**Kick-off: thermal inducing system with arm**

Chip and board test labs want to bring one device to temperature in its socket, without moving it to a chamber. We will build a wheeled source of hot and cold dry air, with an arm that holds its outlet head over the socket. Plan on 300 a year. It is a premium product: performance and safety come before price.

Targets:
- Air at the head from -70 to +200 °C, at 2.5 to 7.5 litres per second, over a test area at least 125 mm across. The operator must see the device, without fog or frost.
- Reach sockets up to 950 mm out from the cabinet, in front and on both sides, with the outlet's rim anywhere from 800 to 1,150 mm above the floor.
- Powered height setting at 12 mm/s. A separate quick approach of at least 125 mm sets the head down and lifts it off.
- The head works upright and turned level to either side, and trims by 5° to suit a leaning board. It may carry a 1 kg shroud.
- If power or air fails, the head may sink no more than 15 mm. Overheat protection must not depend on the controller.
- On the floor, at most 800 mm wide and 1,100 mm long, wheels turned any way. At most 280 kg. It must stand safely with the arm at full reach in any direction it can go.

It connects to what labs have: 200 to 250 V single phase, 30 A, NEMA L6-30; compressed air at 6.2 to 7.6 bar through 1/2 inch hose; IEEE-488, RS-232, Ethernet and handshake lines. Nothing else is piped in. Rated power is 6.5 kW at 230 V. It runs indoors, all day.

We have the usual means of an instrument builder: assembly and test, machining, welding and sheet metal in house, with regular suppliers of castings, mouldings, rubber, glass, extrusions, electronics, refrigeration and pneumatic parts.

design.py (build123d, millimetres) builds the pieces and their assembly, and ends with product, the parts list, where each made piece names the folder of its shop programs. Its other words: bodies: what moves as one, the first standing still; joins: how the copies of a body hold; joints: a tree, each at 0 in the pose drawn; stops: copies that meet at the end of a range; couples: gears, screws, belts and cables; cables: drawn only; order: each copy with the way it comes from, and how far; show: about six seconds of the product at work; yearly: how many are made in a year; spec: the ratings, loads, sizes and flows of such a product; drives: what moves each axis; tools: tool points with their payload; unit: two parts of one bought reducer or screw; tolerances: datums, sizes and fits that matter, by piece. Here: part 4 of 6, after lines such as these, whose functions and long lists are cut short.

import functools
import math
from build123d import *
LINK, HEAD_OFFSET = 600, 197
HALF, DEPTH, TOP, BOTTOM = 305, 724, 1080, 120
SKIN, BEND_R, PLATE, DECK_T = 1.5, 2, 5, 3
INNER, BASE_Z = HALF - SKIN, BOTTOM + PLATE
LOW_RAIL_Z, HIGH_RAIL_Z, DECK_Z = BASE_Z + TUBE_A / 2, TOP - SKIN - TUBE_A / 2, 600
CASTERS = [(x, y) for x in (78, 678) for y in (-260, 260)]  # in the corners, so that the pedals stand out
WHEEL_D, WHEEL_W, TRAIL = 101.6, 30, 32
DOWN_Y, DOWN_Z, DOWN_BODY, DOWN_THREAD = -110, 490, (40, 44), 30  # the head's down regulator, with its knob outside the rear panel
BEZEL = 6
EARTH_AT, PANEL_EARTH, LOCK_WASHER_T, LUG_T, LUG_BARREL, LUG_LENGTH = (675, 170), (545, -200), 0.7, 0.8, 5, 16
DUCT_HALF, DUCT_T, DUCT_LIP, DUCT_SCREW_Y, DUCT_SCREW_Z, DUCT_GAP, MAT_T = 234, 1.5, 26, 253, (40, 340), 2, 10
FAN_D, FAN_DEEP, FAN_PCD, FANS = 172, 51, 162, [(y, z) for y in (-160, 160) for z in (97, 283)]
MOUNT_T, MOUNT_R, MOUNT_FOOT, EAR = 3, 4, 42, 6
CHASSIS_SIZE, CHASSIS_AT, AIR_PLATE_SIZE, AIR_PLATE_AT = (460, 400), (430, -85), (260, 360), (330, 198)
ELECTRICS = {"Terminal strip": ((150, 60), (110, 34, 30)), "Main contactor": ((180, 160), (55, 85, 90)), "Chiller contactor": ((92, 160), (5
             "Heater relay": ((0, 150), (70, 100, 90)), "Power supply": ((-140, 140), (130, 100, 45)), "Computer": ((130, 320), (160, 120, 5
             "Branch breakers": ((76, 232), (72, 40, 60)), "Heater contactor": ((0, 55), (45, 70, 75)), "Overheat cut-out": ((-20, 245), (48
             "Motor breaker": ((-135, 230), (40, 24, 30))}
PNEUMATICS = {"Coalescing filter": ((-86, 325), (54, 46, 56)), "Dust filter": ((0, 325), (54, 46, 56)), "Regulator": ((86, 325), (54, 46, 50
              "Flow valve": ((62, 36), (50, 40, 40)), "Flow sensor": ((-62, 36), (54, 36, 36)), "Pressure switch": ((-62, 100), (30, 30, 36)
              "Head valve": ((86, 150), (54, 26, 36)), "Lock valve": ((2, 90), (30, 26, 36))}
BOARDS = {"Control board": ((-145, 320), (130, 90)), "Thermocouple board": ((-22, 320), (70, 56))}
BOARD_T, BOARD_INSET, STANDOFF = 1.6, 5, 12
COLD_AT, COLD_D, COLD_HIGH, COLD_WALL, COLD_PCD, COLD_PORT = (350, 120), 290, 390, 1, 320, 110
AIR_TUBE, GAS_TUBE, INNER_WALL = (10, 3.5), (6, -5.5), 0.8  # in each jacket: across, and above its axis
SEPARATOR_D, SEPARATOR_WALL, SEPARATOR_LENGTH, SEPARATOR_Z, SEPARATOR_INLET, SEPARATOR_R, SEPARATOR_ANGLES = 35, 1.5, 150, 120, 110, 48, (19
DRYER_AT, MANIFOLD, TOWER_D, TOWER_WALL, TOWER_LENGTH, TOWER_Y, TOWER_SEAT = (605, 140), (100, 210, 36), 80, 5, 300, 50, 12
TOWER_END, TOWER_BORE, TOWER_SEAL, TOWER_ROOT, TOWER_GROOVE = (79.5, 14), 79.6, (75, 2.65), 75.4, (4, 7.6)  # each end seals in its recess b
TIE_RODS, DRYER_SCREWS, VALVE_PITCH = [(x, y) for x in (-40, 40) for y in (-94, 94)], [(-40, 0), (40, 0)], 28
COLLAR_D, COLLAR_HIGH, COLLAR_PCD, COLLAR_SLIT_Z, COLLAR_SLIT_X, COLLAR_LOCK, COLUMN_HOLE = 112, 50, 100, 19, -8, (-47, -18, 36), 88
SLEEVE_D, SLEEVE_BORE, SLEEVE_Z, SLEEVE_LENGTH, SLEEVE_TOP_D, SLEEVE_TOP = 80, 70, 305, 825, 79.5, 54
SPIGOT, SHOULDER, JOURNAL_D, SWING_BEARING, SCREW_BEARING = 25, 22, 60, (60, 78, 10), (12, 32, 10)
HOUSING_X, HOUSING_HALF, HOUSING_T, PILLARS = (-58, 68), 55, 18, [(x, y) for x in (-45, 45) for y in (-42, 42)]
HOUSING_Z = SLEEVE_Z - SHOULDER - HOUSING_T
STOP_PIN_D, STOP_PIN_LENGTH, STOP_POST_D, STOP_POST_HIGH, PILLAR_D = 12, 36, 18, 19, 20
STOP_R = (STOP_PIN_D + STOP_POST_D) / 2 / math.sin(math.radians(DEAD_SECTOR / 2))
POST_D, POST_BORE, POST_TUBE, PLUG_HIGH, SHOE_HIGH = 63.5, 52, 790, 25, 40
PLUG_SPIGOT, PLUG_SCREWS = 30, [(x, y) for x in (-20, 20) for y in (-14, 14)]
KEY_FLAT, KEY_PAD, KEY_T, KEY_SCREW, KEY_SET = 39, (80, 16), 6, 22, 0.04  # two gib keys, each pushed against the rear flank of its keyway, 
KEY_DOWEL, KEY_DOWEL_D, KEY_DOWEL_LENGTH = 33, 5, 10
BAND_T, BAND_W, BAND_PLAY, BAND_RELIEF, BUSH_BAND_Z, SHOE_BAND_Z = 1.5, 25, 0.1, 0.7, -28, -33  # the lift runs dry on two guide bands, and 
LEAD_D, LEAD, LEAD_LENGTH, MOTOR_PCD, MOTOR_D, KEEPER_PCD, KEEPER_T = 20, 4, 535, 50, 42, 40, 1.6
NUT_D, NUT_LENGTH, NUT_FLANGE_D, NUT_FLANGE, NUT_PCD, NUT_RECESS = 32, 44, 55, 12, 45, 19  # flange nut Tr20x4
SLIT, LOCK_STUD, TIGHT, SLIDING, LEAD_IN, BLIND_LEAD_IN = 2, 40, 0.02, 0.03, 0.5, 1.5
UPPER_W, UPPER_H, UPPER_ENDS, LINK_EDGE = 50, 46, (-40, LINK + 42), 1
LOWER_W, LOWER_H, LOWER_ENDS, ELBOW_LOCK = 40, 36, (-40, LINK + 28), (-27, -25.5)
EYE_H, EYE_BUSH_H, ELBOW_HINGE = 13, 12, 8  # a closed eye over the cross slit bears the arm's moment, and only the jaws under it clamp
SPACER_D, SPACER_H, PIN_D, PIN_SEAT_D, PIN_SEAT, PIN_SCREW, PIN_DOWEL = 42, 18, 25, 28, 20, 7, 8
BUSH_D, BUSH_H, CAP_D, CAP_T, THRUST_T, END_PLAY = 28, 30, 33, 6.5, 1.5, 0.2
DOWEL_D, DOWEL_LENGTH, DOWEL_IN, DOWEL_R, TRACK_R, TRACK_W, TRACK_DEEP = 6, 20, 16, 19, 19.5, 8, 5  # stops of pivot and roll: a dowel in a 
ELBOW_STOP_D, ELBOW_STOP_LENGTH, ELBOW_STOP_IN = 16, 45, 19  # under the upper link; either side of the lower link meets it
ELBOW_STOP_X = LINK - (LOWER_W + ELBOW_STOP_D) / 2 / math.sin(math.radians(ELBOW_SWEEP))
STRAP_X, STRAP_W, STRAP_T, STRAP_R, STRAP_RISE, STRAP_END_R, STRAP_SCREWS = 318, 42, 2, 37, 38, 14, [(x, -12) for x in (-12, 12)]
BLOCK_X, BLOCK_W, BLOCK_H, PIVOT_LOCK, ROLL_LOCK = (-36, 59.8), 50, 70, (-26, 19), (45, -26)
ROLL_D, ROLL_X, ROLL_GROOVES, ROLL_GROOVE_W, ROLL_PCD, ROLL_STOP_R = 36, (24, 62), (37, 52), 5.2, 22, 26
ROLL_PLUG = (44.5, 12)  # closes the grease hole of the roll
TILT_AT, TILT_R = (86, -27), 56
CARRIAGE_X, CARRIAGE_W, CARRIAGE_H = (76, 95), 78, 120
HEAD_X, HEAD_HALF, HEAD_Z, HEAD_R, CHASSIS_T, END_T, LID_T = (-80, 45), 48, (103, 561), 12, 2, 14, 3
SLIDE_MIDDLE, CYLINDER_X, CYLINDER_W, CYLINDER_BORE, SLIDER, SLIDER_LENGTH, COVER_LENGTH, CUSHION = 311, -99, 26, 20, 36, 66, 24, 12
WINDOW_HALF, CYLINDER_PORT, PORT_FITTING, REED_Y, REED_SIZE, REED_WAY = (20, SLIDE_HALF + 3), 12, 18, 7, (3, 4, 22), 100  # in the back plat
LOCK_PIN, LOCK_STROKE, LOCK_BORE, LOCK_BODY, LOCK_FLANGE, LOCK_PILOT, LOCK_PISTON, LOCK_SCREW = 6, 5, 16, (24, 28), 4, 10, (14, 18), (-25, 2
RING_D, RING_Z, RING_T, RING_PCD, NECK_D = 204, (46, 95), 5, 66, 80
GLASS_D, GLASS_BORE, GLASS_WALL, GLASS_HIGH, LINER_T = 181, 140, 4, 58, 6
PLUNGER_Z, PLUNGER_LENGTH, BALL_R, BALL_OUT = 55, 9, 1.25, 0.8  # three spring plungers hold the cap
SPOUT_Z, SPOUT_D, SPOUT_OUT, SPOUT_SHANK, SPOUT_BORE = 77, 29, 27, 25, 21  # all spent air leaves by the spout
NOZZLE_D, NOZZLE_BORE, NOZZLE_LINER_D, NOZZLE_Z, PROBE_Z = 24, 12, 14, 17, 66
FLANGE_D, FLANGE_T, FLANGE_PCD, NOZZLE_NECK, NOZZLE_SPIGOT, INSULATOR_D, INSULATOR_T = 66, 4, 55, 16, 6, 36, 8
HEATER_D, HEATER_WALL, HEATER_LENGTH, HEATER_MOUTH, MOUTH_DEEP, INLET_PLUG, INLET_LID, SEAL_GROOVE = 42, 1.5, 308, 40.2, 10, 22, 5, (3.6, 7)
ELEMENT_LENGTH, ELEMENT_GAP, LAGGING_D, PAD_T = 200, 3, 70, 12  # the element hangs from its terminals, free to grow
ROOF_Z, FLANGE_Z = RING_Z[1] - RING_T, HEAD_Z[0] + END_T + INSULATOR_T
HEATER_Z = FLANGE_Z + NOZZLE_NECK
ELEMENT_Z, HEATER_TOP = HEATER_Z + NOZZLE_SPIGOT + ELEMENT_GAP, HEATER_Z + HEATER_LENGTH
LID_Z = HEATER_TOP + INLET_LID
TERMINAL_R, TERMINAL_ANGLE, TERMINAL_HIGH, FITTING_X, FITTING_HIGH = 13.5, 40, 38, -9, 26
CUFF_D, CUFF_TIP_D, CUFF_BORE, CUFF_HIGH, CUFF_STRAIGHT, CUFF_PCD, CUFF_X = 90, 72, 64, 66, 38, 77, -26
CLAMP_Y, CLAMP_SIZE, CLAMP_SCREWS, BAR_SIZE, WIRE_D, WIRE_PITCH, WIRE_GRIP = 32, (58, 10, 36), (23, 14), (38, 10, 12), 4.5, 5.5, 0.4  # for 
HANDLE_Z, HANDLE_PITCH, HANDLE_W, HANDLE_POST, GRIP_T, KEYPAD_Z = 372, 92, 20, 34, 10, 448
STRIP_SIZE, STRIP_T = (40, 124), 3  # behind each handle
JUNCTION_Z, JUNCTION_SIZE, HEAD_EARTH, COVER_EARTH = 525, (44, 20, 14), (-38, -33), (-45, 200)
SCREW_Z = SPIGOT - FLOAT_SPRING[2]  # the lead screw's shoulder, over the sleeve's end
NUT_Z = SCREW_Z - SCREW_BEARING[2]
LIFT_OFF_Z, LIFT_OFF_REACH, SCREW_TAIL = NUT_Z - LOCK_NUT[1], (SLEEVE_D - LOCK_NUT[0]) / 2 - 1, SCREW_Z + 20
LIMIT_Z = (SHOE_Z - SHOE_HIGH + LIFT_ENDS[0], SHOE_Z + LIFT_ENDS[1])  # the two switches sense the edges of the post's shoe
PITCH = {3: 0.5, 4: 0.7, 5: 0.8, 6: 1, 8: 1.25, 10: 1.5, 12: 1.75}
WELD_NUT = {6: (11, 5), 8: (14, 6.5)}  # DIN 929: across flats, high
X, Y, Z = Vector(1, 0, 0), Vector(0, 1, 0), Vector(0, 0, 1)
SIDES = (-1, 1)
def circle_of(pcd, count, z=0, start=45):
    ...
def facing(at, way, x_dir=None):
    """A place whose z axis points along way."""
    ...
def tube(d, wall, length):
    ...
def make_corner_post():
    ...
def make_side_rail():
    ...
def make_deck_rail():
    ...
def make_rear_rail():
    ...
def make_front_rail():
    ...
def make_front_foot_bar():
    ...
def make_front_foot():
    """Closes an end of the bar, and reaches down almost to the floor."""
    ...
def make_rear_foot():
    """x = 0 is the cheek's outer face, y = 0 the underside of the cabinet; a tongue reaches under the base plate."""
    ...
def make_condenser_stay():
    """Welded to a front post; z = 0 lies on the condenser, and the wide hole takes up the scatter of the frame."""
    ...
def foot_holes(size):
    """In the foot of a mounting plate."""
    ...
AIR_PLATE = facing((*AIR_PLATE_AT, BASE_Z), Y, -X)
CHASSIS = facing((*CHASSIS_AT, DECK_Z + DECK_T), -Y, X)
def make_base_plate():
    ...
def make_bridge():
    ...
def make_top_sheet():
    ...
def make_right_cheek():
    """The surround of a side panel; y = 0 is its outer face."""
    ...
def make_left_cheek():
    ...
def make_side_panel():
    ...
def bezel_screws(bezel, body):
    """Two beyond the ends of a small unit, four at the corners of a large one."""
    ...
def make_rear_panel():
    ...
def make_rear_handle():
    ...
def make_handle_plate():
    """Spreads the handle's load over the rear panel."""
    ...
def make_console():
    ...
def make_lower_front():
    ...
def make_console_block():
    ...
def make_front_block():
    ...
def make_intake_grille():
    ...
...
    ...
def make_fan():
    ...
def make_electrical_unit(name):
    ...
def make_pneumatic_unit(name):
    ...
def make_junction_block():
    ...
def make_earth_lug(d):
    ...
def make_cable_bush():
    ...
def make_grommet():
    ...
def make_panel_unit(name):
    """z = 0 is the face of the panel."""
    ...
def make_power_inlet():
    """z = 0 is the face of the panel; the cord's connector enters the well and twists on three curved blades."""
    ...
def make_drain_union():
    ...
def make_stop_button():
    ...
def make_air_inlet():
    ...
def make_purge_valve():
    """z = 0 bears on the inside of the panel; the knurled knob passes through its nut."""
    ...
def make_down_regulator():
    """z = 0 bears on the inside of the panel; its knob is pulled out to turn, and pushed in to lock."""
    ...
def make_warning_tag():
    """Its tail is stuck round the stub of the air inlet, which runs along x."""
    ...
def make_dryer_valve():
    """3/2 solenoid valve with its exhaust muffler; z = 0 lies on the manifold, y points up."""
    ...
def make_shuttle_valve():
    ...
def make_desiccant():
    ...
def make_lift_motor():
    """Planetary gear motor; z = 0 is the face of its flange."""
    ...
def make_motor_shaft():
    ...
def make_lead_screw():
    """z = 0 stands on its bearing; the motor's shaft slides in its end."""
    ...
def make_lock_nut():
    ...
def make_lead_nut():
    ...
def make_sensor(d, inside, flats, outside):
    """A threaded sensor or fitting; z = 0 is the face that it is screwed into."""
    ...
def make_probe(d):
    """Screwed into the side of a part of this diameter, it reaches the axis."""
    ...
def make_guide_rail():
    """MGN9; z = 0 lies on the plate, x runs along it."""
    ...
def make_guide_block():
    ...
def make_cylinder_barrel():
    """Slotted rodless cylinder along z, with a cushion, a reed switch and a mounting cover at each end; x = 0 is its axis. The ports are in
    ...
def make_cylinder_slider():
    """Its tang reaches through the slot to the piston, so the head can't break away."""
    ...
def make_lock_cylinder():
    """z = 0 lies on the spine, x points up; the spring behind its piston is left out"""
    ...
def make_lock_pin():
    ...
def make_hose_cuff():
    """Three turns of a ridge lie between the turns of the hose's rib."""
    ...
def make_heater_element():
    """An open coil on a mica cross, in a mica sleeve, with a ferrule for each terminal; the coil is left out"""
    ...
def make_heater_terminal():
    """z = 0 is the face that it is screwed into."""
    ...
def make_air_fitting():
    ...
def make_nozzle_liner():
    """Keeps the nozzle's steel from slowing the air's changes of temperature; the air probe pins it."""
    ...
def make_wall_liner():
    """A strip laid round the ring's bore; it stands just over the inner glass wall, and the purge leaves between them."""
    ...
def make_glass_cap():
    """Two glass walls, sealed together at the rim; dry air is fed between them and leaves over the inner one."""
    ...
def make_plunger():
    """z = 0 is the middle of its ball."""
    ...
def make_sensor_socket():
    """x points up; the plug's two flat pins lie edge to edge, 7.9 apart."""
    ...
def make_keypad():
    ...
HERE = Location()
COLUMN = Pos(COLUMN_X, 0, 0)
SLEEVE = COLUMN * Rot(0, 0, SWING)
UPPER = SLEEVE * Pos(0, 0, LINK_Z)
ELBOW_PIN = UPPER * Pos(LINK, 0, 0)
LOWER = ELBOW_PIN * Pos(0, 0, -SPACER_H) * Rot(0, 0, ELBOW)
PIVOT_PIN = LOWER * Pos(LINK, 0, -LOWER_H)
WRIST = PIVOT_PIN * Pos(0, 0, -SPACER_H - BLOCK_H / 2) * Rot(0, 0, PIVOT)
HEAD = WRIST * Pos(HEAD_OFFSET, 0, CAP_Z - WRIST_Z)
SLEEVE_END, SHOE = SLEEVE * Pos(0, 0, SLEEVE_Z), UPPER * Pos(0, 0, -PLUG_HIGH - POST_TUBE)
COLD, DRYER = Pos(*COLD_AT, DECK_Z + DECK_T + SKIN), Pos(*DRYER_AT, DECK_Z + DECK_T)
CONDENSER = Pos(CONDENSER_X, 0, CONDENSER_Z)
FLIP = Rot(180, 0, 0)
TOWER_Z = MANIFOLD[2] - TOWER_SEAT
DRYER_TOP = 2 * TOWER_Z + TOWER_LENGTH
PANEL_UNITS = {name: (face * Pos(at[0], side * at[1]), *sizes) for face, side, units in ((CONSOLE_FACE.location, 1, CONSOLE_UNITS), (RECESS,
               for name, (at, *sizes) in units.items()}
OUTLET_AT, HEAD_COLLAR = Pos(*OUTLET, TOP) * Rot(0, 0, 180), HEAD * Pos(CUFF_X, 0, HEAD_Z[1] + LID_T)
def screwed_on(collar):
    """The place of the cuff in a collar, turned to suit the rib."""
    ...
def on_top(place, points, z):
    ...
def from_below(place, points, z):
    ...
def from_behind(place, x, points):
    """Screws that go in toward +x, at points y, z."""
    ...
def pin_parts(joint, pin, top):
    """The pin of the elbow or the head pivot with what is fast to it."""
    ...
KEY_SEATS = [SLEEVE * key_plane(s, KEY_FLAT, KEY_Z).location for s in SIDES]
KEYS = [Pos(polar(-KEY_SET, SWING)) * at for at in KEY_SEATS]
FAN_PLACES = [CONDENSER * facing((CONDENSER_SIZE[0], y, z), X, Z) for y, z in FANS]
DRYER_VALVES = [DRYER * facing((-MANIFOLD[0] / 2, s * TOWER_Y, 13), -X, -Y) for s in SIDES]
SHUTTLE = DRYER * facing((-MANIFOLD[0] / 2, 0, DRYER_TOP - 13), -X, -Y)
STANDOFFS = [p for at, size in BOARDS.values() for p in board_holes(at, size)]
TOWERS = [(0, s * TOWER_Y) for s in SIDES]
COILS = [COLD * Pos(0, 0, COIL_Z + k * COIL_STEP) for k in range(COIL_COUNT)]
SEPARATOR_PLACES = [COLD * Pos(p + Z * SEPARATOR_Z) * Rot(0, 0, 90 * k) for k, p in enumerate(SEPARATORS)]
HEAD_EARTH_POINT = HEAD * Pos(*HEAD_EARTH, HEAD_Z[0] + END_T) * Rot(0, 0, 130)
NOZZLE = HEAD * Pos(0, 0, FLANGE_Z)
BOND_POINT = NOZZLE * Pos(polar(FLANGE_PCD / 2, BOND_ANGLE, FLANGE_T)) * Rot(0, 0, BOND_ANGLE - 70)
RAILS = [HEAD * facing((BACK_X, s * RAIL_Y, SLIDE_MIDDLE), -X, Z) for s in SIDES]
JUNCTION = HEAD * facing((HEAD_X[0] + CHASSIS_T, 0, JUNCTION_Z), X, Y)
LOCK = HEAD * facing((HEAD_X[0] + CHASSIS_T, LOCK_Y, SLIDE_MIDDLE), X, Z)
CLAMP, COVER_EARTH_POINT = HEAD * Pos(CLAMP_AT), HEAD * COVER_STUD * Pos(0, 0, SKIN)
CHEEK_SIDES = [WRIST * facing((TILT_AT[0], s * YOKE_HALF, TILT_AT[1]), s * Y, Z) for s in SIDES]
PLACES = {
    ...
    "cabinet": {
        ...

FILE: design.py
        "Duct screw": from_behind(CONDENSER, -DUCT_T, DUCT_SCREWS),
        "Fan": FAN_PLACES,
        "Fan screw": [at for fan in FAN_PLACES for at in on_top(fan, FAN_SCREWS, FAN_DEEP)],
        "Pneumatic plate": [AIR_PLATE],
        "Pneumatic plate screw": [AIR_PLATE * facing(p, Y) for p in foot_holes(AIR_PLATE_SIZE)],
        **{name: [AIR_PLATE * Pos(*at)] for name, (at, _) in PNEUMATICS.items()},
        "Pneumatic plate nut": from_below(AIR_PLATE, all_ears(PNEUMATICS), -MOUNT_T),
        "Valve screw": on_top(AIR_PLATE, all_ears(PNEUMATICS), 3),
        "Deck": [Pos(0, 0, DECK_Z)],
        "Deck nut": from_below(HERE, DECK_NUTS, DECK_Z),
        "Deck screw": on_top(HERE, DECK_SCREWS, DECK_Z + DECK_T),
        "Grommet": on_top(HERE, DECK_WAYS, DECK_Z),
        "Electrical chassis": [CHASSIS],
        "Chassis screw": [CHASSIS * facing(p, Y) for p in foot_holes(CHASSIS_SIZE)],
        **{name: [CHASSIS * Pos(*at)] for name, (at, _) in ELECTRICS.items()},
        "Chassis nut": from_below(CHASSIS, all_ears(ELECTRICS), -MOUNT_T),
        "Unit screw": on_top(CHASSIS, all_ears(ELECTRICS), 3),
        "Standoff": on_top(CHASSIS, STANDOFFS, -MOUNT_T),
        **{name: [CHASSIS * Pos(*at, STANDOFF - MOUNT_T)] for name, (at, _) in BOARDS.items()},
        "Board screw": on_top(CHASSIS, STANDOFFS, STANDOFF - MOUNT_T + BOARD_T),
        "Cold box floor": [COLD * Pos(0, 0, -SKIN)],
        "Cold box shell": [COLD],
        "Cold box foam": [COLD],
        "Cold box lid": [COLD * Pos(0, 0, COLD_HIGH)],
        "Cold box screw": on_top(COLD, circle_of(COLD_PCD, 4), 0),
        "Core foot": [COLD * CORE_FOOT],
        "Core comb": [COLD * at for at in COMBS],
        "Separator stand": [COLD * STAND],
        "Exchanger coil": COILS,
        "Air tube": [at * Pos(0, 0, AIR_TUBE[1]) for at in COILS],
        "Gas tube": [at * Pos(0, 0, GAS_TUBE[1]) for at in COILS],
        "Coil plug": [at * end for at in COILS for end in COIL_ENDS],
        "Separator shell": SEPARATOR_PLACES,
        "Separator cap": from_below(COLD, SEPARATORS, SEPARATOR_Z) + on_top(COLD, SEPARATORS, SEPARATOR_Z + SEPARATOR_LENGTH),
        "Lower manifold": [DRYER],
        "Dryer screw": on_top(DRYER, DRYER_SCREWS, MANIFOLD[2]),
        "Dryer tower": on_top(DRYER, TOWERS, TOWER_Z),
        "Desiccant cartridge": on_top(DRYER, TOWERS, TOWER_Z),
        "Tower seal": from_below(DRYER, TOWERS, TOWER_Z + sum(TOWER_GROOVE) / 2) + on_top(DRYER, TOWERS, TOWER_Z + TOWER_LENGTH - sum(TOWER_GROOVE) / 2),
        "Upper manifold": [DRYER * Pos(0, 0, DRYER_TOP) * FLIP],
        "Tie rod": on_top(DRYER, TIE_RODS, DRYER_TOP + 11),
        "Tie rod washer": on_top(DRYER, TIE_RODS, DRYER_TOP),
        "Tie rod nut": on_top(DRYER, TIE_RODS, DRYER_TOP + 1.6),
        "Dryer valve": DRYER_VALVES,
        "Shuttle valve": [SHUTTLE],
        "Dryer valve screw": [at for valve in DRYER_VALVES + on_top(SHUTTLE, [(s * TOWER_Y, 0) for s in SIDES], 0) for at in on_top(valve, [(s * VALVE_PITCH / 2, 0) for s in SIDES], 24)],
        "Outlet collar": [OUTLET_AT],
        "Outlet cuff": [screwed_on(OUTLET_AT)],
        "Outlet screw": from_below(OUTLET_AT, circle_of(CUFF_PCD, 4), -SKIN - PLATE),
        "Pillar": on_top(COLUMN, PILLARS, BASE_Z),
        "Pillar screw": from_below(COLUMN, PILLARS, BOTTOM),
        "Bearing housing": [COLUMN * Pos(0, 0, HOUSING_Z)],
        "Housing screw": on_top(COLUMN, PILLARS, HOUSING_Z + HOUSING_T - 9),
        "Swing bearing outer ring": [COLUMN * Pos(0, 0, SLEEVE_Z + SLEEVE_FOOT_END)],
        "Stop post": [COLUMN * Pos(STOP_R, 0, HOUSING_Z + HOUSING_T)],

        "Stop post screw": [COLUMN * Pos(STOP_R, 0, HOUSING_Z + HOUSING_T + STOP_POST_HIGH)],
        "Column collar": [COLUMN * Pos(0, 0, TOP)],
        "Collar screw": from_below(COLUMN, circle_of(COLLAR_PCD, 4), TOP - SKIN - PLATE),
        "Swing lock lever": [COLUMN * Pos(0, 0, TOP) * facing(COLLAR_LOCK, -Y, -X)],
    },
    "sleeve": {
        "Guide sleeve": [SLEEVE_END],
        "Sleeve foot": [SLEEVE_END],
        "Sleeve screw": [SLEEVE_END * at for at in radial(SLEEVE_D, 4, SPIGOT / 2)],
        "Swing bearing inner ring": [SLEEVE_END * Pos(0, 0, SLEEVE_FOOT_END)],
        "Screw bearing outer ring": [SLEEVE_END * Pos(0, 0, NUT_Z)],
        "Float spring": [SLEEVE_END * Pos(0, 0, SCREW_Z)],
        "Keeper washer": on_top(SLEEVE_END, circle_of(KEEPER_PCD, 3, 0, 0), SPIGOT),
        "Keeper screw": on_top(SLEEVE_END, circle_of(KEEPER_PCD, 3, 0, 0), SPIGOT + KEEPER_T),
        "Swing stop pin": [SLEEVE_END * facing(((SLEEVE_D - STOP_PIN_LENGTH) / 2, 0, -10), X)],
        "Lift motor": [SLEEVE_END * Pos(0, 0, SLEEVE_FOOT_END)],
        "Motor screw": from_below(SLEEVE_END, circle_of(MOTOR_PCD, 4), SLEEVE_FOOT_END - 6),
        "Guide bush": [SLEEVE_END * Pos(0, 0, SLEEVE_LENGTH)],
        "Wiper": [SLEEVE_END * Pos(0, 0, SLEEVE_LENGTH + 2)],
        "Bush band": [SLEEVE_END * Pos(0, 0, SLEEVE_LENGTH + BUSH_BAND_Z)],
        "Column key": KEYS,
        "Key dowel": [at for key in KEYS for at in on_top(key, KEY_DOWELS, KEY_T - KEY_DOWEL_LENGTH)],
        "Key screw": [at for seat in KEY_SEATS for at in on_top(seat, KEY_SCREWS, KEY_T)],
        "Lift-off switch": [SLEEVE_END * facing((-SLEEVE_D / 2, 0, LIFT_OFF_Z), -X, Z)],
        "Limit switch": [SLEEVE * facing((-SLEEVE_D / 2, 0, z), -X) for z in LIMIT_Z],
    },
    "lead screw": {
        "Lead screw": [SLEEVE_END * Pos(0, 0, SCREW_Z)],
        "Screw bearing inner ring": [SLEEVE_END * Pos(0, 0, NUT_Z)],
        "Bearing nut": from_below(SLEEVE_END, [(0, 0)], NUT_Z),
        "Lift motor shaft": [SLEEVE_END * Pos(0, 0, SLEEVE_FOOT_END)],
    },
    "upper arm": {
        "Post": [UPPER * Pos(0, 0, -PLUG_HIGH)],
        "Post plug": [UPPER],
        "Post shoe": [SHOE],
        "Shoe band": [SHOE * Pos(0, 0, SHOE_BAND_Z) * Rot(0, 0, 135)],
        "Shoe screw": [SHOE * at for at in radial(POST_D, 4, 12)],
        "Lead nut": [SHOE * Pos(0, 0, NUT_RECESS - SHOE_HIGH)],
        "Lead nut screw": from_below(SHOE, circle_of(NUT_PCD, 6, 0, 30), NUT_RECESS - SHOE_HIGH - NUT_FLANGE),
        "Upper link": [UPPER],
        "Root screw": on_top(UPPER, PLUG_SCREWS, UPPER_H - 9),
        "Elbow stop dowel": [UPPER * Pos(ELBOW_STOP_X, 0, ELBOW_STOP_IN - ELBOW_STOP_LENGTH)],
        **pin_parts("Elbow", ELBOW_PIN, UPPER_H),
    },
    "lower arm": {
        "Lower link": [LOWER],
        "Elbow bush": [LOWER * Pos(0, 0, -BUSH_H)],
        "Elbow eye bush": [LOWER * Pos(0, 0, -EYE_BUSH_H) * Rot(0, 0, 90)],
        "Elbow lock lever": [LOWER * facing((ELBOW_LOCK[0], LOWER_W / 2, ELBOW_LOCK[1]), Y, -X) * Rot(0, 0, 12)],
        "Hose strap": [LOWER * Pos(STRAP_X, 0)],
        "Strap screw": [LOWER * facing((STRAP_X + x, s * (LOWER_W / 2 + STRAP_T), z), s * Y) for s in SIDES for x, z in STRAP_SCREWS],
        **pin_parts("Pivot", PIVOT_PIN, LOWER_H),
    },
    "wrist": {
        "Wrist block": [WRIST],
        "Pivot bush": [WRIST * Pos(0, 0, BLOCK_H / 2 - BUSH_H)],
        "Pivot stop dowel": [WRIST * Pos(DOWEL_R, 0, BLOCK_H / 2 - DOWEL_IN)],
        "Roll stop dowel": [WRIST * facing((BLOCK_X[1] - DOWEL_IN, 0, ROLL_STOP_R), X)],
        "Roll set screw": [WRIST * facing((x, ROLL_D / 2 + 5.8, 0), Y) for x in ROLL_GROOVES],
        "Roll grease plug": [WRIST * facing((ROLL_PLUG[0], BLOCK_W / 2, ROLL_PLUG[1]), Y)],
        "Pivot lock lever": [WRIST * facing((PIVOT_LOCK[0], BLOCK_W / 2, PIVOT_LOCK[1]), Y, -Z)],
        "Roll lock lever": [WRIST * facing((ROLL_LOCK[0], -BLOCK_W / 2, ROLL_LOCK[1]), -Y, -X)],
    },
    "yoke": {
        "Yoke": [WRIST],
        "Roll pin": [WRIST * facing((ROLL_X[1], 0, 0), X, Y)],
        "Roll pin screw": on_top(WRIST * WEB, circle_of(ROLL_PCD, 4), 0),
    },
    "carriage": {
        "Carriage": [WRIST],
        "Tilt pivot washer": CHEEK_SIDES,
        "Tilt pivot screw": [at * Pos(0, 0, 1.6) for at in CHEEK_SIDES],
        "Tilt clamp washer": [at * Pos(TILT_R, 0) for at in CHEEK_SIDES],
        "Tilt clamp screw": [at * Pos(TILT_R, 0, 1.6) for at in CHEEK_SIDES],
        "Rail block": [WRIST * facing((HEAD_OFFSET + BACK_X, y, z), -X, Z) for y, z in RUNNERS],
        "Rail block screw": from_behind(WRIST, CARRIAGE_X[0], RUNNER_SCREWS),
        "Cylinder slider": [WRIST * Pos(HEAD_OFFSET + CYLINDER_X, 0, 0)],
        "Lock rack": [WRIST],
        "Rack screw": [WRIST * facing(p + Y * 4, -Y) for p in RACK_SCREWS],
    },
    "head": {
        "Back plate": [HEAD],
        "Back plate screw": [HEAD * facing((HEAD_X[0] + CHASSIS_T, y, z), X) for y, z in BACK_SCREWS],
        "Guide rail": RAILS,
        "Rail screw": [at for rail in RAILS for at in on_top(rail, [(x, 0) for x in GUIDE_SCREWS], 3)],
        "Cylinder barrel": [HEAD * Pos(CYLINDER_X, 0, SLIDE_MIDDLE)],
        "Cylinder screw": from_behind(HEAD, CYLINDER_X - 12, COVER_SCREWS),
        "Head spine": [HEAD],
        "Spine screw": from_behind(HEAD, HEAD_X[0], SPINE_SCREWS),
        "Cylinder fitting": [HEAD * facing((BACK_X, 0, z), X) for z in COVER_Z],
        "Cable bush": [HEAD * facing((HEAD_X[0] + CHASSIS_T, REED_Y, z), X) for z in REED_WAYS],
        "Lock cylinder": [LOCK],
        "Lock screw": [HEAD * facing((HEAD_X[0] + CHASSIS_T + LOCK_FLANGE, y, z), X) for y, z in LOCK_SCREWS],
        "Junction block": [JUNCTION],
        "Junction nut": from_below(JUNCTION, ears((0, 0), JUNCTION_SIZE), -CHASSIS_T),
        "Spine nut": [HEAD * at * Pos(0, 0, -SKIN - CHASSIS_T) * FLIP for at in HEAD_SCREWS[-2:]],
        "Junction screw": on_top(JUNCTION, ears((0, 0), JUNCTION_SIZE), 3),
        "Head base": [HEAD],
        "Head lock washer": [HEAD_EARTH_POINT],
        "Head earth lug": [HEAD_EARTH_POINT * Pos(0, 0, LOCK_WASHER_T)],
        "Head earth screw": [HEAD_EARTH_POINT * Pos(0, 0, LOCK_WASHER_T + LUG_T)],
        "Head top": [HEAD],
        "Hose collar": [HEAD_COLLAR],
        "Hose cuff": [screwed_on(HEAD_COLLAR)],
        "Clamp block": [CLAMP],
        "Clamp block screw": from_below(CLAMP, CLAMP_MOUNTS, -CLAMP_SIZE[2]),
        "Clamp bar": [CLAMP],
        "Clamp bar screw": [CLAMP * facing(p + Y * CLAMP_SIZE[1], Y) for p in BAR_SCREWS],
        "Hose collar screw": from_below(HEAD * Pos(CUFF_X, 0), circle_of(CUFF_PCD, 4), HEAD_Z[1] - END_T),
        "Head cover": [HEAD],
        "Head cover screw": [HEAD * at for at in HEAD_SCREWS],
        "Cover earth stud": [HEAD * COVER_STUD],
        "Cover lock washer": [COVER_EARTH_POINT],
        "Cover earth lug": [COVER_EARTH_POINT * Pos(0, 0, LOCK_WASHER_T)],
        "Cover earth nut": [COVER_EARTH_POINT * Pos(0, 0, LOCK_WASHER_T + LUG_T)],
        "Keypad": [HEAD * facing((HEAD_X[1], 0, KEYPAD_Z), X, Z)],
        "Handle post": [HEAD * at for at in HANDLE_POSTS],
        "Handle grip": [HEAD * facing((0, s * (HEAD_HALF + HANDLE_POST), HANDLE_Z), s * Y, X) for s in SIDES],
        "Handle strip": [HEAD * facing((0, s * (HEAD_HALF - SKIN), HANDLE_Z), -s * Y, X) for s in SIDES],
        "Handle screw": [HEAD * at * Pos(0, 0, -SKIN - STRIP_T - 1) * FLIP for at in HANDLE_POSTS],
        "Handle washer": [HEAD * at * Pos(0, 0, -SKIN - STRIP_T) * FLIP for at in HANDLE_POSTS],
        "Head ring": [HEAD],
        "Ring screw": from_below(HEAD, circle_of(RING_PCD, 4), ROOF_Z),
        "Roof liner": [HEAD * Pos(0, 0, ROOF_Z - LINER_T)],
        "Wall liner": [HEAD * Pos(0, 0, GLASS_HIGH)],
        "Exhaust spout": [HEAD * facing((-RING_D / 2, 0, SPOUT_Z), -X)],
        "Glass cap": [HEAD],
        "Cap plunger": [HEAD * at for at in radial(2 * BALL_CIRCLE, 3, PLUNGER_Z, 60)],
        "Type K socket": [HEAD * SOCKETS[1]],
        "Type T socket": [HEAD * SOCKETS[0]],
        "Purge fitting": [HEAD * Pos(p) for p in PURGE_PORTS],
        "Insulator": [NOZZLE * Pos(0, 0, -INSULATOR_T)],
        "Nozzle spacer": on_top(NOZZLE, FLANGE_SCREWS, -INSULATOR_T),
        "Nozzle": [NOZZLE],
        "Nozzle liner": [HEAD * Pos(0, 0, NOZZLE_Z)],
        "Nozzle screw": on_top(NOZZLE, FLANGE_SCREWS, FLANGE_T),
        "Heater lock washer": [BOND_POINT],
        "Heater earth lug": [BOND_POINT * Pos(0, 0, LOCK_WASHER_T)],
        "Heater earth screw": [BOND_POINT * Pos(0, 0, LOCK_WASHER_T + LUG_T)],
        "Air thermocouple": [HEAD * facing((-NOZZLE_D / 2, 0, PROBE_Z), -X)],
        "Overheat probe": [NOZZLE * OVERHEAT_PROBE],
        "Heater tube": [HEAD * Pos(0, 0, HEATER_Z)],
        "Heater element": [HEAD * Pos(0, 0, ELEMENT_Z)],
        "Heater terminal": on_top(HEAD, TERMINALS, LID_Z),
        "Air fitting": [HEAD * Pos(FITTING_X, 0, LID_Z)],
        "Heater lagging": [HEAD * Pos(0, 0, HEATER_Z + 3)],
        "Inlet pad": [HEAD * Pos(0, 0, LID_Z + k * PAD_T) for k in range(2)],
        "Heater inlet": [HEAD * Pos(0, 0, HEATER_TOP)],
        "Inlet seal": [HEAD * Pos(0, 0, HEATER_TOP - INLET_PLUG + sum(SEAL_GROOVE) / 2)],
        "Inlet screw": [HEAD * at for at in radial(HEATER_D, 3, HEATER_TOP - 5, 0)],
    },
    "lock pin": {
        "Lock pin": [LOCK],
    },
}
COPIES = {name: places for body in PLACES.values() for name, places in body.items()}
COPIES["Caster fork"] = on_top(HERE, CASTERS, BOTTOM)
COPIES["Caster wheel"] = [facing((x - TRAIL, y, WHEEL_D / 2), Y) for x, y in CASTERS]

# Screws: standard, size, length
SCREWS = {
    "Side panel screw": ("ISO7380", 5, 16), "Rear panel screw": ("ISO7380", 5, 16), "Rear edge screw": ("ISO7380", 4, 12), "Rear handle screw": ("ISO4762", 8, 20),
    "Power inlet screw": ("ISO7380", 4, 10), "Grille screw": ("ISO7380", 4, 12), "Hook screw": ("TAPPING", 4.2, 13),
    "Rear unit screw": ("ISO4762", 3, 6), "Console unit screw": ("ISO4762", 3, 8), "Front unit screw": ("ISO4762", 3, 8), "Shell screw": ("TAPPING", 4.2, 13),
    "Compressor screw": ("ISO4762", 8, 40), "Transformer screw": ("ISO4762", 8, 20), "Condenser screw": ("ISO4762", 6, 20), "Fan screw": ("ISO4762", 4, 55),
    "Pneumatic plate screw": ("ISO4762", 6, 16), "Valve screw": ("ISO4762", 4, 10), "Deck screw": ("ISO4762", 6, 20), "Chassis screw": ("ISO4762", 6, 12),
    "Unit screw": ("ISO4762", 4, 10), "Board screw": ("ISO4762", 3, 6), "Cold box screw": ("ISO4762", 6, 10), "Dryer screw": ("ISO4762", 6, 45),
    "Tie rod": ("ROD", 6, 335), "Dryer valve screw": ("ISO4762", 4, 30), "Outlet screw": ("ISO4762", 4, 16), "Housing screw": ("ISO4762", 8, 25),
    "Stop post screw": ("ISO4762", 8, 35), "Collar screw": ("ISO4762", 5, 16), "Sleeve screw": ("ISO7380", 6, 12), "Motor screw": ("ISO4762", 4, 12),
    "Shoe screw": ("ISO7380", 4, 12), "Lead nut screw": ("ISO4762", 6, 20), "Keeper screw": ("ISO7380", 4, 10), "Pillar screw": ("ISO4762", 8, 20),
    "Key screw": ("ISO4762", 6, 12), "Root screw": ("ISO4762", 8, 50), "Elbow pin screw": ("ISO4762", 6, 30),
    "Elbow cap screw": ("ISO10642", 8, 20), "Strap screw": ("ISO7380", 4, 10), "Pivot pin screw": ("ISO4762", 6, 20), "Pivot cap screw": ("ISO10642", 8, 20),
    "Roll set screw": ("ISO4026", 5, 8), "Roll pin screw": ("ISO10642", 5, 16), "Tilt pivot screw": ("ISO7380", 8, 20), "Tilt clamp screw": ("ISO7380", 6, 16),
    "Rail block screw": ("ISO4762", 3, 22), "Back plate screw": ("ISO4762", 5, 12), "Rail screw": ("ISO4762", 3, 10), "Cylinder screw": ("ISO4762", 4, 30),
    "Spine screw": ("ISO7380", 4, 8), "Hose collar screw": ("ISO4762", 4, 25), "Head cover screw": ("ISO7380", 3, 6), "Handle screw": ("ISO4762", 5, 45),
    "Ring screw": ("ISO4762", 5, 16), "Nozzle screw": ("ISO4762", 4, 20), "Inlet screw": ("ISO7380", 3, 6), "Heater earth screw": ("ISO4762", 4, 5),
    "Earth screw": ("ISO4762", 6, 12), "Earth stud": ("ISO7380", 6, 12), "Head earth screw": ("ISO4762", 6, 10), "Duct screw": ("ISO4762", 4, 6),
    "Junction screw": ("ISO7380", 4, 8), "Corner screw": ("ISO4762", 5, 16), "Stay screw": ("ISO4762", 6, 16), "Roll grease plug": ("ISO4026", 5, 8),
    "Rack screw": ("ISO4762", 3, 20), "Lock screw": ("ISO4762", 4, 16), "Clamp block screw": ("ISO4762", 4, 45), "Clamp bar screw": ("ISO7380", 4, 20),
}


def copies(name, piece=None):
    piece = make_screw(*SCREWS[name]) if piece is None else piece
    return [at * piece for at in COPIES[name]]


if __name__ == "__main__":
    assembly = Compound(children=[
        *copies("Base plate", make_base_plate()),  # Base plate
        *copies("Corner post", make_corner_post()),  # Corner post
        *copies("Side rail", make_side_rail()),  # Side rail
        *copies("Deck rail", make_deck_rail()),  # Deck rail
        *copies("Rear rail", make_rear_rail()),  # Rear rail
        *copies("Front rail", make_front_rail()),  # Front rail
        *copies("Front foot bar", make_front_foot_bar()),  # Front foot bar
        *copies("Front foot", make_front_foot()),  # Front foot
        *copies("Rear foot", make_rear_foot()),  # Rear foot
        *copies("Bridge", make_bridge()),  # Bridge
        *copies("Condenser stay", make_condenser_stay()),  # Condenser stay
        *copies("Corner nut", make_rivet_nut(5)),  # Corner nut
        *copies("Corner screw"),  # Corner screw
        *copies("Right cheek", make_right_cheek()),  # Right cheek
        *copies("Left cheek", make_left_cheek()),  # Left cheek
        *copies("Top sheet", make_top_sheet()),  # Top sheet
        *copies("Side panel", make_side_panel()),  # Side panel
        *copies("Post nut", make_rivet_nut(5)),  # Post nut
        *copies("Rear rail nut", make_rivet_nut(5)),  # Rear rail nut
        *copies("Rear post nut", make_rivet_nut(4)),  # Rear post nut
        *copies("Deck rail nut", make_rivet_nut(6)),  # Deck rail nut
        *copies("Front rail nut", make_rivet_nut(6)),  # Front rail nut
        *copies("Large weld nut", make_nut(8, *WELD_NUT[8])),  # Large weld nut
        *copies("Small weld nut", make_nut(6, *WELD_NUT[6])),  # Small weld nut
        *copies("Side panel screw"),  # Side panel screw
        *copies("Rear panel", make_rear_panel()),  # Rear panel
        *copies("Rear panel screw"),  # Rear panel screw
        *copies("Rear edge screw"),  # Rear edge screw
        *copies("Rear handle", make_rear_handle()),  # Rear handle
        *copies("Handle plate", make_handle_plate()),  # Handle plate
        *copies("Rear handle screw"),  # Rear handle screw
        *copies("Rear unit screw"),  # Rear unit screw
        *copies("Air inlet", make_air_inlet()),  # Air inlet
        *copies("Air inlet nut", make_nut(20, 30, 10)),  # Air inlet nut
        *copies("Purge valve", make_purge_valve()),  # Purge valve
        *copies("Purge valve nut", make_nut(12, 18, 6)),  # Purge valve nut
        *copies("Down regulator", make_down_regulator()),  # Down regulator
        *copies("Down regulator nut", make_nut(DOWN_THREAD, 36, 6)),  # Down regulator nut
        *copies("Drain union", make_drain_union()),  # Drain union
        *copies("Drain union nut", make_nut(12, 18, 6)),  # Drain union nut
        *copies("Warning tag", make_warning_tag()),  # Warning tag
        *copies("Console", make_console()),  # Console
        *copies("Console block", make_console_block()),  # Console block
        *copies("Console unit screw"),  # Console unit screw
        *copies("Lower front", make_lower_front()),  # Lower front
        *copies("Front block", make_front_block()),  # Front block
        *copies("Front unit screw"),  # Front unit screw
        *copies("Shell screw"),  # Shell screw
        *copies("Hook screw"),  # Hook screw
        *copies("Grille nut", make_rivet_nut(4)),  # Grille nut
        *copies("Intake grille", make_intake_grille()),  # Intake grille
        *copies("Grille screw"),  # Grille screw
        *copies("Dust filter mat", make_dust_filter_mat()),  # Dust filter mat
        *copies("Emergency stop button", make_stop_button()),  # Emergency stop button
        *copies("Stop button nut", make_nut(22, 27, 6)),  # Stop button nut
        *copies("Touchscreen", make_panel_unit("Touchscreen")),  # Touchscreen
        *copies("Power switch", make_panel_unit("Power switch")),  # Power switch
        *copies("Front ports", make_panel_unit("Front ports")),  # Front ports
        *copies("Disc drive", make_panel_unit("Disc drive")),  # Disc drive
        *copies("Power inlet", make_power_inlet()),  # Power inlet
        *copies("Power inlet screw"),  # Power inlet screw
        *copies("Power inlet nut", make_nut(4, 7, 3.2)),  # Power inlet nut
        *copies("Breaker", make_panel_unit("Breaker")),  # Breaker
        *copies("Remote ports", make_panel_unit("Remote ports")),  # Remote ports
        *copies("Caster stem", make_caster_stem()),  # Caster stem
        *copies("Caster nut", make_nut(12, 18, 10.8)),  # Caster nut
        *copies("Main compressor", make_compressor("Main compressor")),  # Main compressor
        *copies("Auxiliary compressor", make_compressor("Auxiliary compressor")),  # Auxiliary compressor
        *copies("Expansion tank", make_vessel("Expansion tank")),  # Expansion tank
        *copies("Oil separator", make_vessel("Oil separator")),  # Oil separator
        *copies("Subcooler", make_vessel("Subcooler")),  # Subcooler
        *copies("Subcooler jacket", make_subcooler_jacket()),  # Subcooler jacket
        *copies("Filter-drier", make_vessel("Filter-drier")),  # Filter-drier
        *copies("Receiver-drier", make_vessel("Receiver-drier")),  # Receiver-drier
        *copies("Compressor screw"),  # Compressor screw
        *copies("Earth lock washer", tube(11, 2.3, LOCK_WASHER_T)),  # Earth lock washer
        *copies("Earth lug", make_earth_lug(6)),  # Earth lug
        *copies("Earth screw"),  # Earth screw
        *copies("Earth stud"),  # Earth stud
        *copies("Earth nut", make_nut(6, 10, 5.2)),  # Earth nut
        *copies("Transformer", make_transformer()),  # Transformer
        *copies("Transformer screw"),  # Transformer screw
        *copies("Condenser", make_condenser()),  # Condenser
        *copies("Condenser screw"),  # Condenser screw
        *copies("Stay washer", tube(12, 2.8, 1.6)),  # Stay washer
        *copies("Stay screw"),  # Stay screw
        *copies("Intake duct", make_intake_duct()),  # Intake duct
        *copies("Duct screw"),  # Duct screw
        *copies("Fan", make_fan()),  # Fan
        *copies("Fan screw"),  # Fan screw
        *copies("Pneumatic plate", make_pneumatic_plate()),  # Pneumatic plate
        *copies("Pneumatic plate screw"),  # Pneumatic plate screw
        *copies("Coalescing filter", make_pneumatic_unit("Coalescing filter")),  # Coalescing filter
        *copies("Dust filter", make_pneumatic_unit("Dust filter")),  # Dust filter
        *copies("Regulator", make_pneumatic_unit("Regulator")),  # Regulator
        *copies("Flow valve", make_pneumatic_unit("Flow valve")),  # Flow valve
        *copies("Flow sensor", make_pneumatic_unit("Flow sensor")),  # Flow sensor
        *copies("Pressure switch", make_pneumatic_unit("Pressure switch")),  # Pressure switch
        *copies("Head valve", make_pneumatic_unit("Head valve")),  # Head valve
        *copies("Lock valve", make_pneumatic_unit("Lock valve")),  # Lock valve
        *copies("Pneumatic plate nut", make_clinch_nut(4)),  # Pneumatic plate nut
        *copies("Valve screw"),  # Valve screw
        *copies("Deck", make_deck()),  # Deck
        *copies("Deck nut", make_clinch_nut(6)),  # Deck nut
        *copies("Deck screw"),  # Deck screw
        *copies("Grommet", make_grommet()),  # Grommet
        *copies("Electrical chassis", make_electrical_chassis()),  # Electrical chassis
        *copies("Chassis screw"),  # Chassis screw
        *copies("Terminal strip", make_electrical_unit("Terminal strip")),  # Terminal strip
        *copies("Main contactor", make_electrical_unit("Main contactor")),  # Main contactor
        *copies("Chiller contactor", make_electrical_unit("Chiller contactor")),  # Chiller contactor
        *copies("Heater relay", make_electrical_unit("Heater relay")),  # Heater relay
        *copies("Power supply", make_electrical_unit("Power supply")),  # Power supply
        *copies("Computer", make_electrical_unit("Computer")),  # Computer
        *copies("Fuse block", make_electrical_unit("Fuse block")),  # Fuse block
        *copies("Branch breakers", make_electrical_unit("Branch breakers")),  # Branch breakers
        *copies("Heater contactor", make_electrical_unit("Heater contactor")),  # Heater contactor
        *copies("Overheat cut-out", make_electrical_unit("Overheat cut-out")),  # Overheat cut-out
        *copies("Motor breaker", make_electrical_unit("Motor breaker")),  # Motor breaker
        *copies("Chassis nut", make_clinch_nut(4)),  # Chassis nut
        *copies("Unit screw"),  # Unit screw
        *copies("Standoff", tube(4.3, 0.65, STANDOFF)),  # Standoff
        *copies("Control board", make_control_board()),  # Control board
        *copies("Thermocouple board", make_thermocouple_board()),  # Thermocouple board
        *copies("Board screw"),  # Board screw
        *copies("Cold box floor", make_cold_box_floor()),  # Cold box floor
        *copies("Cold box shell", make_cold_box_shell()),  # Cold box shell
        *copies("Cold box foam", make_cold_box_foam()),  # Cold box foam
        *copies("Cold box lid", make_cold_box_lid()),  # Cold box lid
        *copies("Cold box screw"),  # Cold box screw
        *copies("Core foot", make_core_foot()),  # Core foot
        *copies("Core comb", make_core_comb()),  # Core comb
        *copies("Separator stand", make_separator_stand()),  # Separator stand
        *copies("Exchanger coil", make_exchanger_coil()),  # Exchanger coil
        *copies("Air tube", make_air_tube()),  # Air tube
        *copies("Gas tube", make_gas_tube()),  # Gas tube
        *copies("Coil plug", make_coil_plug()),  # Coil plug
        *copies("Separator shell", make_separator_shell()),  # Separator shell
        *copies("Separator cap", make_separator_cap()),  # Separator cap
        *copies("Lower manifold", make_lower_manifold()),  # Lower manifold
        *copies("Dryer screw"),  # Dryer screw
        *copies("Dryer tower", make_dryer_tower()),  # Dryer tower
        *copies("Desiccant cartridge", make_desiccant()),  # Desiccant cartridge
        *copies("Tower seal", make_o_ring(*TOWER_SEAL)),  # Tower seal
        *copies("Upper manifold", make_upper_manifold()),  # Upper manifold
        *copies("Tie rod"),  # Tie rod
        *copies("Tie rod washer", tube(12, 2.8, 1.6)),  # Tie rod washer
        *copies("Tie rod nut", make_nut(6, 10, 7)),  # Tie rod nut
        *copies("Dryer valve", make_dryer_valve()),  # Dryer valve
        *copies("Shuttle valve", make_shuttle_valve()),  # Shuttle valve
        *copies("Dryer valve screw"),  # Dryer valve screw
        *copies("Outlet collar", make_hose_collar()),  # Outlet collar
        *copies("Outlet cuff", make_hose_cuff()),  # Outlet cuff
        *copies("Outlet screw"),  # Outlet screw
        *copies("Pillar", make_pillar()),  # Pillar
        *copies("Pillar screw"),  # Pillar screw
        *copies("Bearing housing", make_bearing_housing()),  # Bearing housing
        *copies("Housing screw"),  # Housing screw
        *copies("Swing bearing outer ring", make_race(SWING_BEARING, True)),  # Swing bearing outer ring
        *copies("Stop post", make_stop_post()),  # Stop post
        *copies("Stop post screw"),  # Stop post screw
        *copies("Column collar", make_column_collar()),  # Column collar
        *copies("Collar screw"),  # Collar screw
        *copies("Swing lock lever", make_lock_lever()),  # Swing lock lever
        *copies("Guide sleeve", make_guide_sleeve()),  # Guide sleeve
        *copies("Sleeve foot", make_sleeve_foot()),  # Sleeve foot
        *copies("Sleeve screw"),  # Sleeve screw
        *copies("Swing bearing inner ring", make_race(SWING_BEARING, False)),  # Swing bearing inner ring
        *copies("Screw bearing outer ring", make_race(SCREW_BEARING, True)),  # Screw bearing outer ring
        *copies("Float spring", make_float_spring()),  # Float spring
        *copies("Keeper washer", tube(12, 3.85, KEEPER_T)),  # Keeper washer
        *copies("Keeper screw"),  # Keeper screw
        *copies("Swing stop pin", make_dowel(STOP_PIN_D, STOP_PIN_LENGTH)),  # Swing stop pin
        *copies("Lift motor", make_lift_motor()),  # Lift motor
        *copies("Motor screw"),  # Motor screw
        *copies("Guide bush", make_guide_bush()),  # Guide bush
        *copies("Wiper", tube(POST_D + 8.2, 4.1, 4)),  # Wiper
        *copies("Bush band", make_guide_band(BUSH_GROOVE)),  # Bush band
        *copies("Column key", make_column_key()),  # Column key
        *copies("Key dowel", make_dowel(KEY_DOWEL_D, KEY_DOWEL_LENGTH)),  # Key dowel
        *copies("Key screw"),  # Key screw
        *copies("Lift-off switch", make_sensor(8, LIFT_OFF_REACH, 13, 7)),  # Lift-off switch
        *copies("Limit switch", make_sensor(8, 4.5, 13, 14)),  # Limit switch
        *copies("Lead screw", make_lead_screw()),  # Lead screw
        *copies("Screw bearing inner ring", make_race(SCREW_BEARING, False)),  # Screw bearing inner ring
        *copies("Bearing nut", make_lock_nut()),  # Bearing nut
        *copies("Lift motor shaft", make_motor_shaft()),  # Lift motor shaft

        *copies("Post", make_post()),  # Post
        *copies("Post plug", make_post_plug()),  # Post plug
        *copies("Post shoe", make_post_shoe()),  # Post shoe
        *copies("Shoe band", make_guide_band(SHOE_GROOVE + 2 * BAND_T)),  # Shoe band
        *copies("Shoe screw"),  # Shoe screw
        *copies("Lead nut", make_lead_nut()),  # Lead nut
        *copies("Lead nut screw"),  # Lead nut screw
        *copies("Upper link", make_upper_link()),  # Upper link
        *copies("Root screw"),  # Root screw
        *copies("Elbow stop dowel", make_dowel(ELBOW_STOP_D, ELBOW_STOP_LENGTH)),  # Elbow stop dowel
        *copies("Elbow pin", make_elbow_pin()),  # Elbow pin
        *copies("Elbow pin screw"),  # Elbow pin screw
        *copies("Elbow pin dowel", make_dowel(DOWEL_D, DOWEL_LENGTH)),  # Elbow pin dowel
        *copies("Elbow thrust washer", tube(CAP_D, (CAP_D - PIN_D) / 2 - 0.1, THRUST_T)),  # Elbow thrust washer
        *copies("Elbow cap", make_pin_cap()),  # Elbow cap
        *copies("Elbow cap screw"),  # Elbow cap screw
        *copies("Lower link", make_lower_link()),  # Lower link
        *copies("Elbow bush", make_wrapped_bush(BUSH_H - EYE_H - SLIT)),  # Elbow bush
        *copies("Elbow eye bush", make_wrapped_bush(EYE_BUSH_H)),  # Elbow eye bush
        *copies("Elbow lock lever", make_lock_lever()),  # Elbow lock lever
        *copies("Hose strap", make_hose_strap()),  # Hose strap
        *copies("Strap screw"),  # Strap screw
        *copies("Pivot pin", make_pivot_pin()),  # Pivot pin
        *copies("Pivot pin screw"),  # Pivot pin screw
        *copies("Pivot pin dowel", make_dowel(DOWEL_D, DOWEL_LENGTH)),  # Pivot pin dowel
        *copies("Pivot thrust washer", tube(CAP_D, (CAP_D - PIN_D) / 2 - 0.1, THRUST_T)),  # Pivot thrust washer
        *copies("Pivot cap", make_pin_cap()),  # Pivot cap
        *copies("Pivot cap screw"),  # Pivot cap screw
        *copies("Wrist block", make_wrist_block()),  # Wrist block
        *copies("Pivot bush", make_wrapped_bush(BUSH_H)),  # Pivot bush
        *copies("Pivot stop dowel", make_dowel(DOWEL_D, DOWEL_LENGTH)),  # Pivot stop dowel
        *copies("Roll stop dowel", make_dowel(DOWEL_D, DOWEL_LENGTH)),  # Roll stop dowel
        *copies("Roll set screw"),  # Roll set screw
        *copies("Roll grease plug"),  # Roll grease plug
        *copies("Pivot lock lever", make_lock_lever()),  # Pivot lock lever
        *copies("Roll lock lever", make_lock_lever()),  # Roll lock lever
        *copies("Yoke", make_yoke()),  # Yoke
        *copies("Roll pin", make_roll_pin()),  # Roll pin
        *copies("Roll pin screw"),  # Roll pin screw
        *copies("Carriage", make_carriage()),  # Carriage
        *copies("Tilt pivot washer", tube(16, 3.8, 1.6)),  # Tilt pivot washer
        *copies("Tilt pivot screw"),  # Tilt pivot screw
        *copies("Tilt clamp washer", tube(12, 2.8, 1.6)),  # Tilt clamp washer
        *copies("Tilt clamp screw"),  # Tilt clamp screw
        *copies("Rail block", make_guide_block()),  # Rail block
        *copies("Rail block screw"),  # Rail block screw
        *copies("Cylinder slider", make_cylinder_slider()),  # Cylinder slider
        *copies("Lock rack", make_lock_rack()),  # Lock rack
        *copies("Rack screw"),  # Rack screw
        *copies("Back plate", make_back_plate()),  # Back plate
        *copies("Back plate screw"),  # Back plate screw
        *copies("Guide rail", make_guide_rail()),  # Guide rail
        *copies("Rail screw"),  # Rail screw
        *copies("Cylinder barrel", make_cylinder_barrel()),  # Cylinder barrel
        *copies("Cylinder screw"),  # Cylinder screw
        *copies("Cylinder fitting", make_sensor(5, 4, 8, PORT_FITTING)),  # Cylinder fitting
        *copies("Head spine", make_head_spine()),  # Head spine
        *copies("Spine screw"),  # Spine screw
        *copies("Cable bush", make_cable_bush()),  # Cable bush
        *copies("Lock cylinder", make_lock_cylinder()),  # Lock cylinder
        *copies("Lock pin", make_lock_pin()),  # Lock pin
        *copies("Lock screw"),  # Lock screw
        *copies("Junction block", make_junction_block()),  # Junction block
        *copies("Junction nut", make_clinch_nut(4)),  # Junction nut
        *copies("Spine nut", make_clinch_nut(3)),  # Spine nut
        *copies("Junction screw"),  # Junction screw
        *copies("Head base", make_head_base()),  # Head base
        *copies("Head lock washer", tube(11, 2.3, LOCK_WASHER_T)),  # Head lock washer
        *copies("Head earth lug", make_earth_lug(6)),  # Head earth lug
        *copies("Head earth screw"),  # Head earth screw
        *copies("Head top", make_head_top()),  # Head top
        *copies("Hose collar", make_hose_collar()),  # Hose collar
        *copies("Hose cuff", make_hose_cuff()),  # Hose cuff
        *copies("Clamp block", make_clamp_block()),  # Clamp block
        *copies("Clamp block screw"),  # Clamp block screw
        *copies("Clamp bar", make_clamp_bar()),  # Clamp bar
        *copies("Clamp bar screw"),  # Clamp bar screw
        *copies("Hose collar screw"),  # Hose collar screw
        *copies("Head cover", make_head_cover()),  # Head cover
        *copies("Head cover screw"),  # Head cover screw
        *copies("Cover earth stud", make_stud(4, 10)),  # Cover earth stud
        *copies("Cover lock washer", tube(8, 1.85, LOCK_WASHER_T)),  # Cover lock washer
        *copies("Cover earth lug", make_earth_lug(4)),  # Cover earth lug
        *copies("Cover earth nut", make_nut(4, 7, 3.2)),  # Cover earth nut
        *copies("Keypad", make_keypad()),  # Keypad
        *copies("Handle post", make_handle_post()),  # Handle post
        *copies("Handle grip", make_handle_grip()),  # Handle grip
        *copies("Handle strip", make_handle_strip()),  # Handle strip
        *copies("Handle screw"),  # Handle screw
        *copies("Handle washer", tube(10, 2.35, 1)),  # Handle washer
        *copies("Head ring", make_head_ring()),  # Head ring
        *copies("Ring screw"),  # Ring screw
        *copies("Roof liner", make_roof_liner()),  # Roof liner
        *copies("Wall liner", make_wall_liner()),  # Wall liner
        *copies("Exhaust spout", make_exhaust_spout()),  # Exhaust spout
        *copies("Glass cap", make_glass_cap()),  # Glass cap
        *copies("Cap plunger", make_plunger()),  # Cap plunger
        *copies("Type K socket", make_sensor_socket()),  # Type K socket
        *copies("Type T socket", make_sensor_socket()),  # Type T socket
        *copies("Purge fitting", make_sensor(5, 6, 8, 7)),  # Purge fitting
        *copies("Insulator", make_insulator()),  # Insulator
        *copies("Nozzle spacer", tube(6, 0.85, INSULATOR_T)),  # Nozzle spacer
        *copies("Nozzle", make_nozzle()),  # Nozzle
        *copies("Nozzle liner", make_nozzle_liner()),  # Nozzle liner
        *copies("Nozzle screw"),  # Nozzle screw
        *copies("Heater lock washer", tube(8, 1.85, LOCK_WASHER_T)),  # Heater lock washer
        *copies("Heater earth lug", make_earth_lug(4)),  # Heater earth lug
        *copies("Heater earth screw"),  # Heater earth screw
        *copies("Air thermocouple", make_probe(NOZZLE_D)),  # Air thermocouple
        *copies("Overheat probe", make_probe(HEATER_D)),  # Overheat probe
        *copies("Heater tube", make_heater_tube()),  # Heater tube
        *copies("Heater element", make_heater_element()),  # Heater element
        *copies("Heater terminal", make_heater_terminal()),  # Heater terminal
        *copies("Air fitting", make_air_fitting()),  # Air fitting
        *copies("Heater lagging", tube(LAGGING_D, (LAGGING_D - HEATER_D + 1) / 2, LID_Z - HEATER_Z - 3)),  # Heater lagging
        *copies("Inlet pad", make_inlet_pad()),  # Inlet pad
        *copies("Heater inlet", make_heater_inlet()),  # Heater inlet
        *copies("Inlet seal", make_o_ring(34, 2.65)),  # Inlet seal
        *copies("Inlet screw"),  # Inlet screw
        *copies("Caster fork", make_caster_fork()),  # Caster fork
        *copies("Caster wheel", make_caster_wheel()),  # Caster wheel
    ])


# ======== The product

ALU, ALU_SHEET, STEEL, SHEET, STAINLESS = "aluminium 6061-T6", "aluminium 5052-H32", "mild steel S235", "steel DC01", "stainless steel 304"
GREY, SHELL_GREY, ARM_GREY, HEAD_GREY, BLACK = "#d3d5d6 paint", "#c8cac3 paint", "#d3ccc6 paint", "#d8d8d5 paint", "#1c1b1d anodised"


def made(material, finish, *pieces, folder=None):
    return {name: {"folder": folder or name.lower().replace(" ", "_"), "material": material, "finish": finish} for name in pieces}


def bought(name, finish, material, grams, threads=()):
    return {"bought": name, "finish": finish, "material": material, "grams": grams, **({"threads": list(threads)} if threads else {})}


def threads(d, points, way, length, male=False, pitch=None):
    return [{"male": male, "d": d, "pitch": pitch or PITCH[d], "from": Vector(p), "to": Vector(p) + way * length} for p in points]


def stud(d, length, pitch=None):
    return threads(d, [(0, 0, 0)], -Z, length, True, pitch)


def dowel(d, length):
    return bought(f"hardened dowel pin ISO 8734, {d} m6 x {length}, with retaining compound", "steel", "bearing steel 100Cr6", round(0.0062 * d * d * length))


def panel_unit(name, sold_as, finish, grams):
    return {name: bought(sold_as, finish, "ABS", grams, threads(3, bezel_screws(*PANEL_UNITS[name][1:3]), Z, BEZEL - 0.5))}


CASTER, GUIDE = "locking swivel caster, 101.6 static-dissipative wheel, M12 stem", "MGN9 profile rail 276 with two MGN9C blocks"
MOTOR, LEAD_SET = "planetary gear motor 24 V 70 W, 19:1, 180 rpm, 2.5 N m", "lead screw Tr20x4, its end machined to order, with bronze flange nut, packed with lithium grease"
CYLINDER = "rodless pneumatic cylinder, mechanically coupled, 20 bore x 152 stroke, 6 bar, cushioned, ports M5, with two reed switches"
LOCK_UNIT = "locking pin cylinder, 16 bore x 5 stroke, hardened 6 pin, pushed out by a 10 N spring and drawn back by air from 2 bar"
SUBCOOLER = "shell-and-coil subcooler on a nylon foot, in a sealed jacket of 19 mm closed-cell foam"
LEVER = bought("adjustable clamping lever M8x40", "black plastic", "zinc", 95, stud(8, LOCK_STUD))
FRAME_NUTS = {"Post nut": 5, "Rear rail nut": 5, "Rear post nut": 4, "Deck rail nut": 6, "Front rail nut": 6}
RIVET_NUTS = FRAME_NUTS | {"Grille nut": 4, "Corner nut": 5}
CLINCH_NUTS = {"Pneumatic plate nut": (4, "Pneumatic plate-1"), "Chassis nut": (4, "Electrical chassis-1"), "Deck nut": (6, "Deck-1"), "Junction nut": (4, "Head spine-1"), "Spine nut": (3, "Head spine-1")}
WELD_NUTS = {"Large weld nut": 8, "Small weld nut": 6}
LOCKED_SCREWS = ("Elbow cap screw", "Pivot cap screw", "Roll set screw", "Roll pin screw", "Sleeve screw", "Shoe screw", "Keeper screw", "Lead nut screw", "Motor screw", "Stop post screw",
                 "Key screw", "Elbow pin screw", "Pivot pin screw", "Strap screw", "Back plate screw", "Spine screw", "Nozzle screw", "Inlet screw", "Roll grease plug",
                 "Rack screw", "Lock screw", "Clamp block screw", "Clamp bar screw")
BLACK_SCREWS = ("Head cover screw", "Strap screw", "Tilt pivot screw", "Tilt clamp screw", "Spine screw", "Rail block screw", "Rack screw", "Elbow cap screw", "Pivot cap screw")
BRIGHT_SCREWS = ("Side panel screw", "Rear panel screw", "Rear edge screw", "Grille screw", "Corner screw", "Roll grease plug")
